Road crews need a spare drive chain for the conveyor of an asphalt paver. When the old chain wears out, the machine stands idle until a fitter lays a new one round the two sprockets. We want a ready strand of single-row roller chain that one person can carry, fit and close on site. It must run on the existing ISO 606 24B sprockets and be closed by a stock 24B connecting link. That link is supplied separately and adds one pitch.

The chain works outdoors in dust and is oiled by the crew. It must not need sealing or special care. Strands are stocked and posted in a flat carton.

We expect to sell 10,000 strands a year. The maker is a chain works. Dies can be paid for at this volume, but there is no machinist's time to spend on single pieces.

| Need | Target or limit |
|---|---|
| Closed loop, with the connecting link | 40 pitches of 38.1 mm |
| Strand length under the 1,110 N measuring load | 0 to +0.15 % of nominal |
| Sprocket fit | round face on the teeth 25.4 mm across at most; 25.4 mm clear between the links' sides at least |
| Smallest sprocket | 12 teeth |
| Connecting link fit | its pins are 14.63 mm across; end holes 14.68 mm at least; end links 37.92 mm wide at most |
| Height of the links | 33.4 mm at most |
| Width overall | 53.4 mm at most |
| Working pull, repeated | 24 kN |
| Breaking load | 160 kN at least |
| Wear | usable until 2 % longer |
| Mass of the strand | 12 kg at most |
| Carton, inside | 310 x 290 x 60 mm |
| Works cost | 120 dollars a strand at most |

# The design

**What the loop and the pull ask for**

The connecting link is an outer link and takes one of the 40 pitches. The strand therefore has 39, and both its ends must be inner links with open holes: 20 inner links and 19 outer ones.

I rate the chain at a sixth of its least breaking load, 160 / 6 = 26.7 kN. That is 11 % over the working pull asked for. The pull acts on a straight strand between two sprockets, and every link carries all of it. On the 12-tooth sprocket each joint swings 360 / 12 = 30 degrees under load, so the joints are where the chain wears.

**Straight links or cranked ones**

Cranked links, narrow at one end and wide at the other, would need only one kind of plate. But the crank puts the pull off the plate's line. A 6 mm plate cranked by its own thickness carries 13.35 kN with a lever of 3 mm at each end. Over a 23 mm waist that adds 40,000 / 138 = 290 MPa of bending to 97 MPa of tension. Flat plates in alternating inner and outer links carry tension alone along their length, so I take two kinds of flat plate.

**A joint that wears slowly**

If the pin turned directly in the two inner plates, it would press on 2 x 6 x 14.62 = 175 mm², or 152 MPa at the rated load. A bush through both plates spreads the load over 37.7 x 14.62 = 551 mm², or 48 MPa. The bush is fast in the inner plates and the pin is fast in the outer ones, so all hinging takes place between these two faces and the plate holes don't wear.

Both are case-hardening steel 16MnCr5. The case is 0.5 mm deep on the bush's bore and 0.7 mm on the pin. Growth of 2 % is 0.76 mm a joint; shared evenly, it takes 0.38 mm from each face and stays inside both cases. The bush's wall is 1.91 mm, which leaves a tough core of about 1 mm.

The bore is 14.77 mm round a 14.62 mm pin. Pressing the bush into its plates closes the bore's ends to about 14.71 mm, still clear of the connecting link's pin.

**Rollers on the teeth**

A roller of 25.35 mm turns on each bush, so a tooth rolls into place instead of scraping. It has 0.21 mm of play on the 18.59 mm bush and 0.4 mm of end play between plates 25.5 mm apart. It is alloy steel 42CrMo4, hardened and tempered, with a 3.3 mm wall to take the knocks of the teeth.

**Plates that fit the width and still hold 160 kN**

The connecting link and the sprocket leave (37.92 - 25.4) / 2 = 6.26 mm for an inner plate. Unhardened C45, at about 650 MPa, fails even at that thickness and the full 33.4 mm height: 2 x (33.4 - 18.5) x 6.26 x 650 = 121 kN. Hardened through to about 1,320 MPa, the same steel has strength to spare:

- Inner plates, 6 mm: 2 x (32.5 - 18.5) x 6 x 1,320 = 222 kN.
- Outer plates, 4.8 mm: 2 x (32.5 - 14.53) x 4.8 x 1,320 = 228 kN.
- Pin of 16MnCr5 in double shear, at about 650 MPa: 2 x 168 x 650 = 218 kN. Bending of the pin comes on top.

The outer plates can be thinner because their holes are smaller. Between the holes the plates narrow to 23 mm, which is still far more than the 14 mm of steel beside an inner hole. Straight-sided plates would add about 0.6 kg to the strand and no strength.

**Keeping the links together sideways**

Bushes and pins are each 0.09 mm larger than their holes. Friction alone holds the inner plates. The outer plates also have riveted pin heads behind them, 15.2 mm across over a 14.53 mm hole.

Cotters would need pins that stand out further. The outer plates' faces are 47.7 mm apart, so the 53.4 mm limit leaves 2.85 mm a side, too little for a cross-hole with sound metal round it. A riveted head fits in 2.75 mm.

The bush stands 0.1 mm proud of each inner plate. Its ends meet the outer plates and keep a gap open between the plates, through which oil reaches the joint. Side play is 0.4 mm in all.

**Getting the length right**

The inner holes are 38.10 mm apart. If the outer ones were too, the strand would come out long: the play opens under load, the press fits push the holes apart, and hardening makes the plates grow. The outer holes are therefore punched at 37.94 mm. The punched centres add up to 20 x 38.10 + 19 x 37.94 = 1,482.9 mm. I expect these effects to bring the taut strand to between 1,487 and 1,488 mm; the limits are 1,485.9 and 1,488.1 mm.

**Making about 400,000 of each piece**

The volume pays for dies and headers, and the cost limit rules out grinding holes and bores.

- Plates are blanked from C45 strip in progressive dies, one for each kind. Their holes are pierced small, then shaved and drifted to size, which removes the torn part of the punched wall. The die needs one thickness and an outline of smooth arcs. The plates are then hardened, tumbled, blackened and oiled.
- Bushes and rollers are cold-extruded without a seam. A bush curled from strip would have a joint in its bearing face. The bush is ground outside only, where it is pressed in. The roller is tumbled and blackened, with no grinding.
- Pins are cropped and chamfered in a header, case-hardened with the ends left soft for riveting, and ground centreless.

The fits of 0.09 mm allow for the scatter of holes that aren't ground after hardening. No piece is bought in finished.

**Order of assembly**

1. Press two bushes into an inner plate, drop a roller over each, and press on the second plate to a stop.
2. Lay out the lower outer plates and press in their pins.
3. Lower the inner links over the pins.
4. Press on the upper outer plates to the side play, and rivet every pin.
5. Pull the strand once to 72 kN, measure it, dip it in hot grease and coil it.

The pull to 72 kN makes the steel beside the holes yield slightly. That leaves it in compression, which helps it against fatigue.

**A coil for the carton**

Straight, the strand is about 1.5 m long. The joints are free, with no stop, and fold 129 degrees before the eyes of the next links but one meet. The strand can therefore lie in a flat coil on its pin ends. The sharpest bend, at the seventh joint from the inner end, uses all 129 degrees.

**Check against the brief**

| Target | Verdict |
|---|---|
| 40-pitch loop | Met: 39 pitches and the connecting link |
| Length | To be tested; measure the first lot and trim the outer die to it |
| Sprocket fit | Met at the drawn sizes: 25.35 mm rollers, 25.5 mm between plates; the rollers aren't ground and have only 0.05 mm to spare, so they are gauged after hardening |
| 12 teeth | Met: 30 degrees needed, 129 available |
| Connecting link fit | Width met at 37.7 mm; holes expected at 14.71 mm, to be gauged after pressing |
| Link height | Met: 32.5 mm |
| Width overall | Met: 53.2 mm |
| Working pull | To be tested in fatigue |
| Breaking load | To be tested: the lowest sum is 218 kN, for the pin in shear, but it leaves out the pin's bending |
| Wear | To be tested in dust, with no more care than the crew's oiling |
| Mass | Met: about 10.3 kg of steel, with the grease on top; the limit is 12 kg |
| Carton | Met: coil about 274 x 252 x 53.2 mm in 310 x 290 x 60 mm |
| Works cost | Not costed; die-finished holes, extruded bores and the lack of turned or milled pieces serve it, but the chain works must price the strand against the 120 dollars before dies are ordered |

Weak spots:

- The inner plates' holes depend on the 72 kN pull for their fatigue life at the rated load. That step can't be skipped.
- The expected length lies near the top of its band, so scatter within a lot could pass the limit. This stays open until the outer die is trimmed to bring the mean to the middle, 1,487.0 mm.
- Unground holes will make some press fits tighter or looser than 0.09 mm. The least fit that still holds an inner plate must be worked out before release, and the hole limits set from it.
- If the bush takes much more than half the wear, its case is gone before 2 %. The wear test has to show the share; if it is too large, the bore needs a deeper case.

design.py (build123d, millimetres) builds the pieces and their assembly, and ends with product, the parts list, where each made piece names the folder of its shop programs.

FILE: design.py
"""Single-strand roller chain ISO 606 24B-1: 39 pitches, an inner link at each end, lying coiled on its side."""
from itertools import accumulate, cycle
from math import cos, radians, sin

from build123d import *


# Faces that mate with an ISO 606 24B sprocket
PITCH = 38.1
ROLLER_D = 25.35  # 25.4 at most
INNER_WIDTH = 25.5  # between the inner plates; the standard asks 25.4 at least
# Faces that mate with an ISO 606 24B connecting link
BUSH_BORE = 14.77  # the press fit closes its ends to 14.71; the standard asks 14.68 at least
BUSH_LENGTH = 37.7  # as extruded, 37.92 at most; the ends stand proud of the inner plates and leave a gap for oil

# Plates
PLATE_HEIGHT = 32.5
PLATE_WAIST = 23
PLATE_EDGE_R = 0.4  # as much of the edge's roll as tumbling gives
HOLE_EDGE_R = 0.2  # tumbled
INNER_T = 6
OUTER_T = 4.8
INNER_HOLE = 18.5
OUTER_HOLE = 14.53
OUTER_PITCH = 37.94  # short for play, press fits and quench, so that the taut chain is 0 to 0.15 % over length as ISO 606 asks
SIDE_PLAY = 0.4  # of the bush between the outer plates

# Pin, spin-riveted at both ends
PIN_D = 14.62  # 14.63 at most; 0.09 tight in the outer plates, 0.09 of play in the pressed bush
PIN_LENGTH = 53.2  # 53.4 at most
HEAD_D = 15.4  # the head flares from the face of the plate to a rounded rim
HEAD_RIM_R = 0.5
HEAD_FLAT_D = 10
HEAD_BEVEL = 1

# Bush
BUSH_D = 18.59  # 0.09 tight in the inner plates, which nothing else holds
BUSH_LEAD_IN = 0.5  # along the axis
LEAD_IN_ANGLE = 30  # on the bush and on the pin's blank, so that neither shaves its hole

# Roller
ROLLER_BORE = 18.8
ROLLER_LENGTH = 25.1  # leaves 0.4 of end play
ROLLER_EDGE = 0.4

# The coil: where its inner end lies, and the heading of each link from there outward
COIL_START = (-19, -5)
HEADINGS = [49, 174, 238, 305, 338, 78, 332, 101, 101, 124, 198, 208, 236,
            271, 306, 335, 342, 21, 41, 101, 101, 98, 121, 149, 189, 222,
            225, 236, 269, 275, 306, 334, 339, 338, 20, 36, 54, 104, 101]
FOLD = 129  # each way from straight, until the eyes of the next links but one meet

# In use
WORKING_LOAD = 26700  # newtons, a sixth of the least breaking load
SPROCKET_TEETH = 12

OUTER_WIDTH = BUSH_LENGTH + SIDE_PLAY
GRIP = OUTER_WIDTH + 2 * OUTER_T
LINKS = len(HEADINGS)
SPANS = [pitch * Vector(cos(radians(a)), sin(radians(a))) for a, pitch in zip(HEADINGS, cycle([PITCH, OUTER_PITCH]))]
CENTRES = list(accumulate(SPANS, initial=Vector(*COIL_START, PIN_LENGTH / 2)))
BENDS = {n: (HEADINGS[n] - HEADINGS[n - 1] + 180) % 360 - 180 for n in range(1, LINKS)}  # at each pin


def plate_outline(pitch):
    """The figure of eight: two eyes and two hollow arcs, each arc as start, middle and end."""
    waist_r = (pitch**2 + PLATE_WAIST**2 - PLATE_HEIGHT**2) / (4 * (PLATE_HEIGHT - PLATE_WAIST))  # tangent to both eyes
    eye = Vector(pitch / 2, 0)
    waist, tip = Vector(0, PLATE_WAIST / 2), eye + Vector(PLATE_HEIGHT / 2, 0)
    upper = eye + (waist + Vector(0, waist_r) - eye).normalized() * PLATE_HEIGHT / 2
    lower = Vector(upper.X, -upper.Y)
    return [(lower, tip, upper), (upper, waist, -lower), (-lower, -tip, -upper), (-upper, -waist, lower)]


def link_plate(pitch, thickness, hole_d):
    with BuildPart() as plate:
        with BuildSketch():
            with BuildLine():
                for arc in plate_outline(pitch):
                    ThreePointArc(*arc)
            make_face()
        extrude(amount=thickness)
        fillet(plate.edges().filter_by(Plane.XY), PLATE_EDGE_R)
        with GridLocations(pitch, 0, 2, 1):
            Hole(hole_d / 2)
        fillet(plate.edges(Select.LAST).filter_by(GeomType.CIRCLE), HOLE_EDGE_R)
    return plate.part


def make_inner_plate():
    return link_plate(PITCH, INNER_T, INNER_HOLE)


def make_outer_plate():
    return link_plate(OUTER_PITCH, OUTER_T, OUTER_HOLE)


def make_pin():
    with BuildPart() as pin:
        with BuildSketch(Plane.XZ) as half:
            Polygon((0, 0), (PIN_D / 2, 0), (PIN_D / 2, GRIP / 2), (HEAD_D / 2, PIN_LENGTH / 2 - HEAD_BEVEL),
                    (HEAD_FLAT_D / 2, PIN_LENGTH / 2), (0, PIN_LENGTH / 2), align=None)
            fillet(half.vertices().sort_by(Axis.X)[-1], HEAD_RIM_R)
        revolve(axis=Axis.Z)
        mirror(about=Plane.XY)
    return pin.part


def make_bush():
    with BuildPart() as bush:
        Cylinder(BUSH_D / 2, BUSH_LENGTH)
        outside = bush.faces().filter_by(GeomType.CYLINDER)[0]
        chamfer(outside.edges().filter_by(GeomType.CIRCLE), BUSH_LEAD_IN, angle=LEAD_IN_ANGLE, reference=outside)
        Hole(BUSH_BORE / 2)
    return bush.part


def make_roller():
    with BuildPart() as roller:
        Cylinder(ROLLER_D / 2, ROLLER_LENGTH)
        chamfer(roller.edges().filter_by(GeomType.CIRCLE), ROLLER_EDGE)
        Hole(ROLLER_BORE / 2)
    return roller.part


if __name__ == "__main__":
    inner_plate, outer_plate = make_inner_plate(), make_outer_plate()
    pin, bush, roller = make_pin(), make_bush(), make_roller()
    links = [Location((a + b) / 2, (0, 0, heading)) for a, b, heading in zip(CENTRES, CENTRES[1:], HEADINGS)]
    sides = [Rot(180, 0, 0), Rot(0, 0, 0)]  # lower, upper

    assembly = Compound(children=[
        *[link * side * Pos(Z=INNER_WIDTH / 2) * inner_plate for link in links[::2] for side in sides],  # Inner plate
        *[link * side * Pos(Z=OUTER_WIDTH / 2) * outer_plate for link in links[1::2] for side in sides],  # Outer plate
        *[Location(at) * bush for at in CENTRES],  # Bush
        *[Location(at) * roller for at in CENTRES],  # Roller
        *[Location(at) * pin for at in CENTRES[1:-1]],  # Pin
    ])

    # Odd links are inner links and even links outer ones; pin n joins link n to link n + 1.
    INNER, OUTER = range(1, LINKS + 1, 2), range(2, LINKS, 2)
    UP = [0, 0, 1]

    def pair(piece, first):
        return [f"{piece}-{first}", f"{piece}-{first + 1}"]

    def lowered(copies):
        return {"put": copies, "from": UP, "travel": 60}

    def inner_link_steps(n):
        lower, upper = pair("Inner plate", n)
        return [{"put": [lower]}, lowered(pair("Bush", n)), lowered(pair("Roller", n)), lowered([upper])]

    TAIL = range(28, LINKS)

    def pose(bends):
        """Joint values that give these pins these bends from straight."""
        return {f"joint {n}": bend - BENDS[n] for n, bend in bends.items()}

    def wrapped(first):
        """Half a turn of the sprocket from this pin on; each roller turns as it seats."""
        seated = range(first, first + SPROCKET_TEETH // 2)
        return pose({n: -360 / SPROCKET_TEETH if n in seated else 0 for n in TAIL}) | {f"roller {first + 1}": 180}

    coiled = {n: BENDS[n] for n in TAIL}
    peeled = coiled | {TAIL[-2]: -80}

    product = {
        "name": "Roller chain 24B-1, 39 pitches",
        "yearly": 10000,
        "part_of": "asphalt paver",
        # The finished strand is dipped in hot grease
        "pieces": {
            "Inner plate": {"folder": "inner_plate", "material": "steel C45", "finish": "blackened steel"},
            "Outer plate": {"folder": "outer_plate", "material": "steel C45", "finish": "blackened steel"},
            "Bush": {"folder": "bush", "material": "case-hardening steel 16MnCr5", "finish": "steel"},
            "Roller": {"folder": "roller", "material": "alloy steel 42CrMo4", "finish": "blackened steel"},
            "Pin": {"folder": "pin", "material": "case-hardening steel 16MnCr5", "finish": "steel", "set": True},
        },
        # No link is fixed: the strand lies loose, and link 1 only stands still as the first body
        "bodies": {
            **{f"link {n}": pair("Inner plate", n) + pair("Bush", n) for n in INNER},
            **{f"link {n}": pair("Outer plate", n - 1) + pair("Pin", n - 1) for n in OUTER},
            **{f"roller {n}": [f"Roller-{n}"] for n in range(1, LINKS + 2)},
        },
        "joins": [
            *[[shaft, plate, "press"] for n in INNER for shaft in pair("Bush", n) for plate in pair("Inner plate", n)],
            *[[shaft, plate, how] for n in OUTER for shaft in pair("Pin", n - 1) for plate in pair("Outer plate", n - 1)
              for how in ("press", "stake")],
        ],
        "joints": [
            *[{"name": f"joint {n}", "type": "hinge", "on": f"link {n}", "moves": f"link {n + 1}", "at": CENTRES[n], "axis": UP,
               "range": [-FOLD - bend, FOLD - bend], "limp": True} for n, bend in BENDS.items()],
            *[{"name": f"roller {k}", "type": "hinge", "on": f"link {n}", "moves": f"roller {k}", "at": CENTRES[k - 1], "axis": UP}
              for n in INNER for k in (n, n + 1)],
        ],
        # The strand is built straight, riveted, preloaded to 72 kN (which leaves the eyes' flanks in compression),
        # measured and then coiled; here it is built in the coil, without the preload
        "order": [
            *[{"group": f"inner link {n}", "steps": inner_link_steps(n)} for n in INNER],
            {"put": ["Outer plate-1"]},
            *[lowered([f"Outer plate-{n - 1}"]) for n in OUTER[1:]],
            lowered([f"Pin-{n}" for n in BENDS]),
            *[lowered([f"@inner link {n}"]) for n in INNER],
            *[lowered([f"Outer plate-{n}"]) for n in OUTER],
        ],
        "show": [
            {"move": pose(peeled), "seconds": 0.7},
            {"move": pose(dict.fromkeys(TAIL, 0)), "seconds": 1.2},
            *[{"move": wrapped(first), "seconds": 0.2, "steady": True} for first in TAIL[:0:-1]],
            {"move": pose(peeled), "seconds": 1.4},
            {"move": pose(coiled), "seconds": 0.7},
        ],
        "spec": {
            "size": [None, None, PIN_LENGTH],
            "grams": 10550,  # 7.1 kg a metre
            # The pull acts on a straight strand between two sprockets, never on the coil
            "loads": [{"on": f"Bush-{LINKS + 1}", "newtons": WORKING_LOAD, "way": (CENTRES[-1] - CENTRES[-2]).normalized(), "at": CENTRES[-1]}],
        },
    }
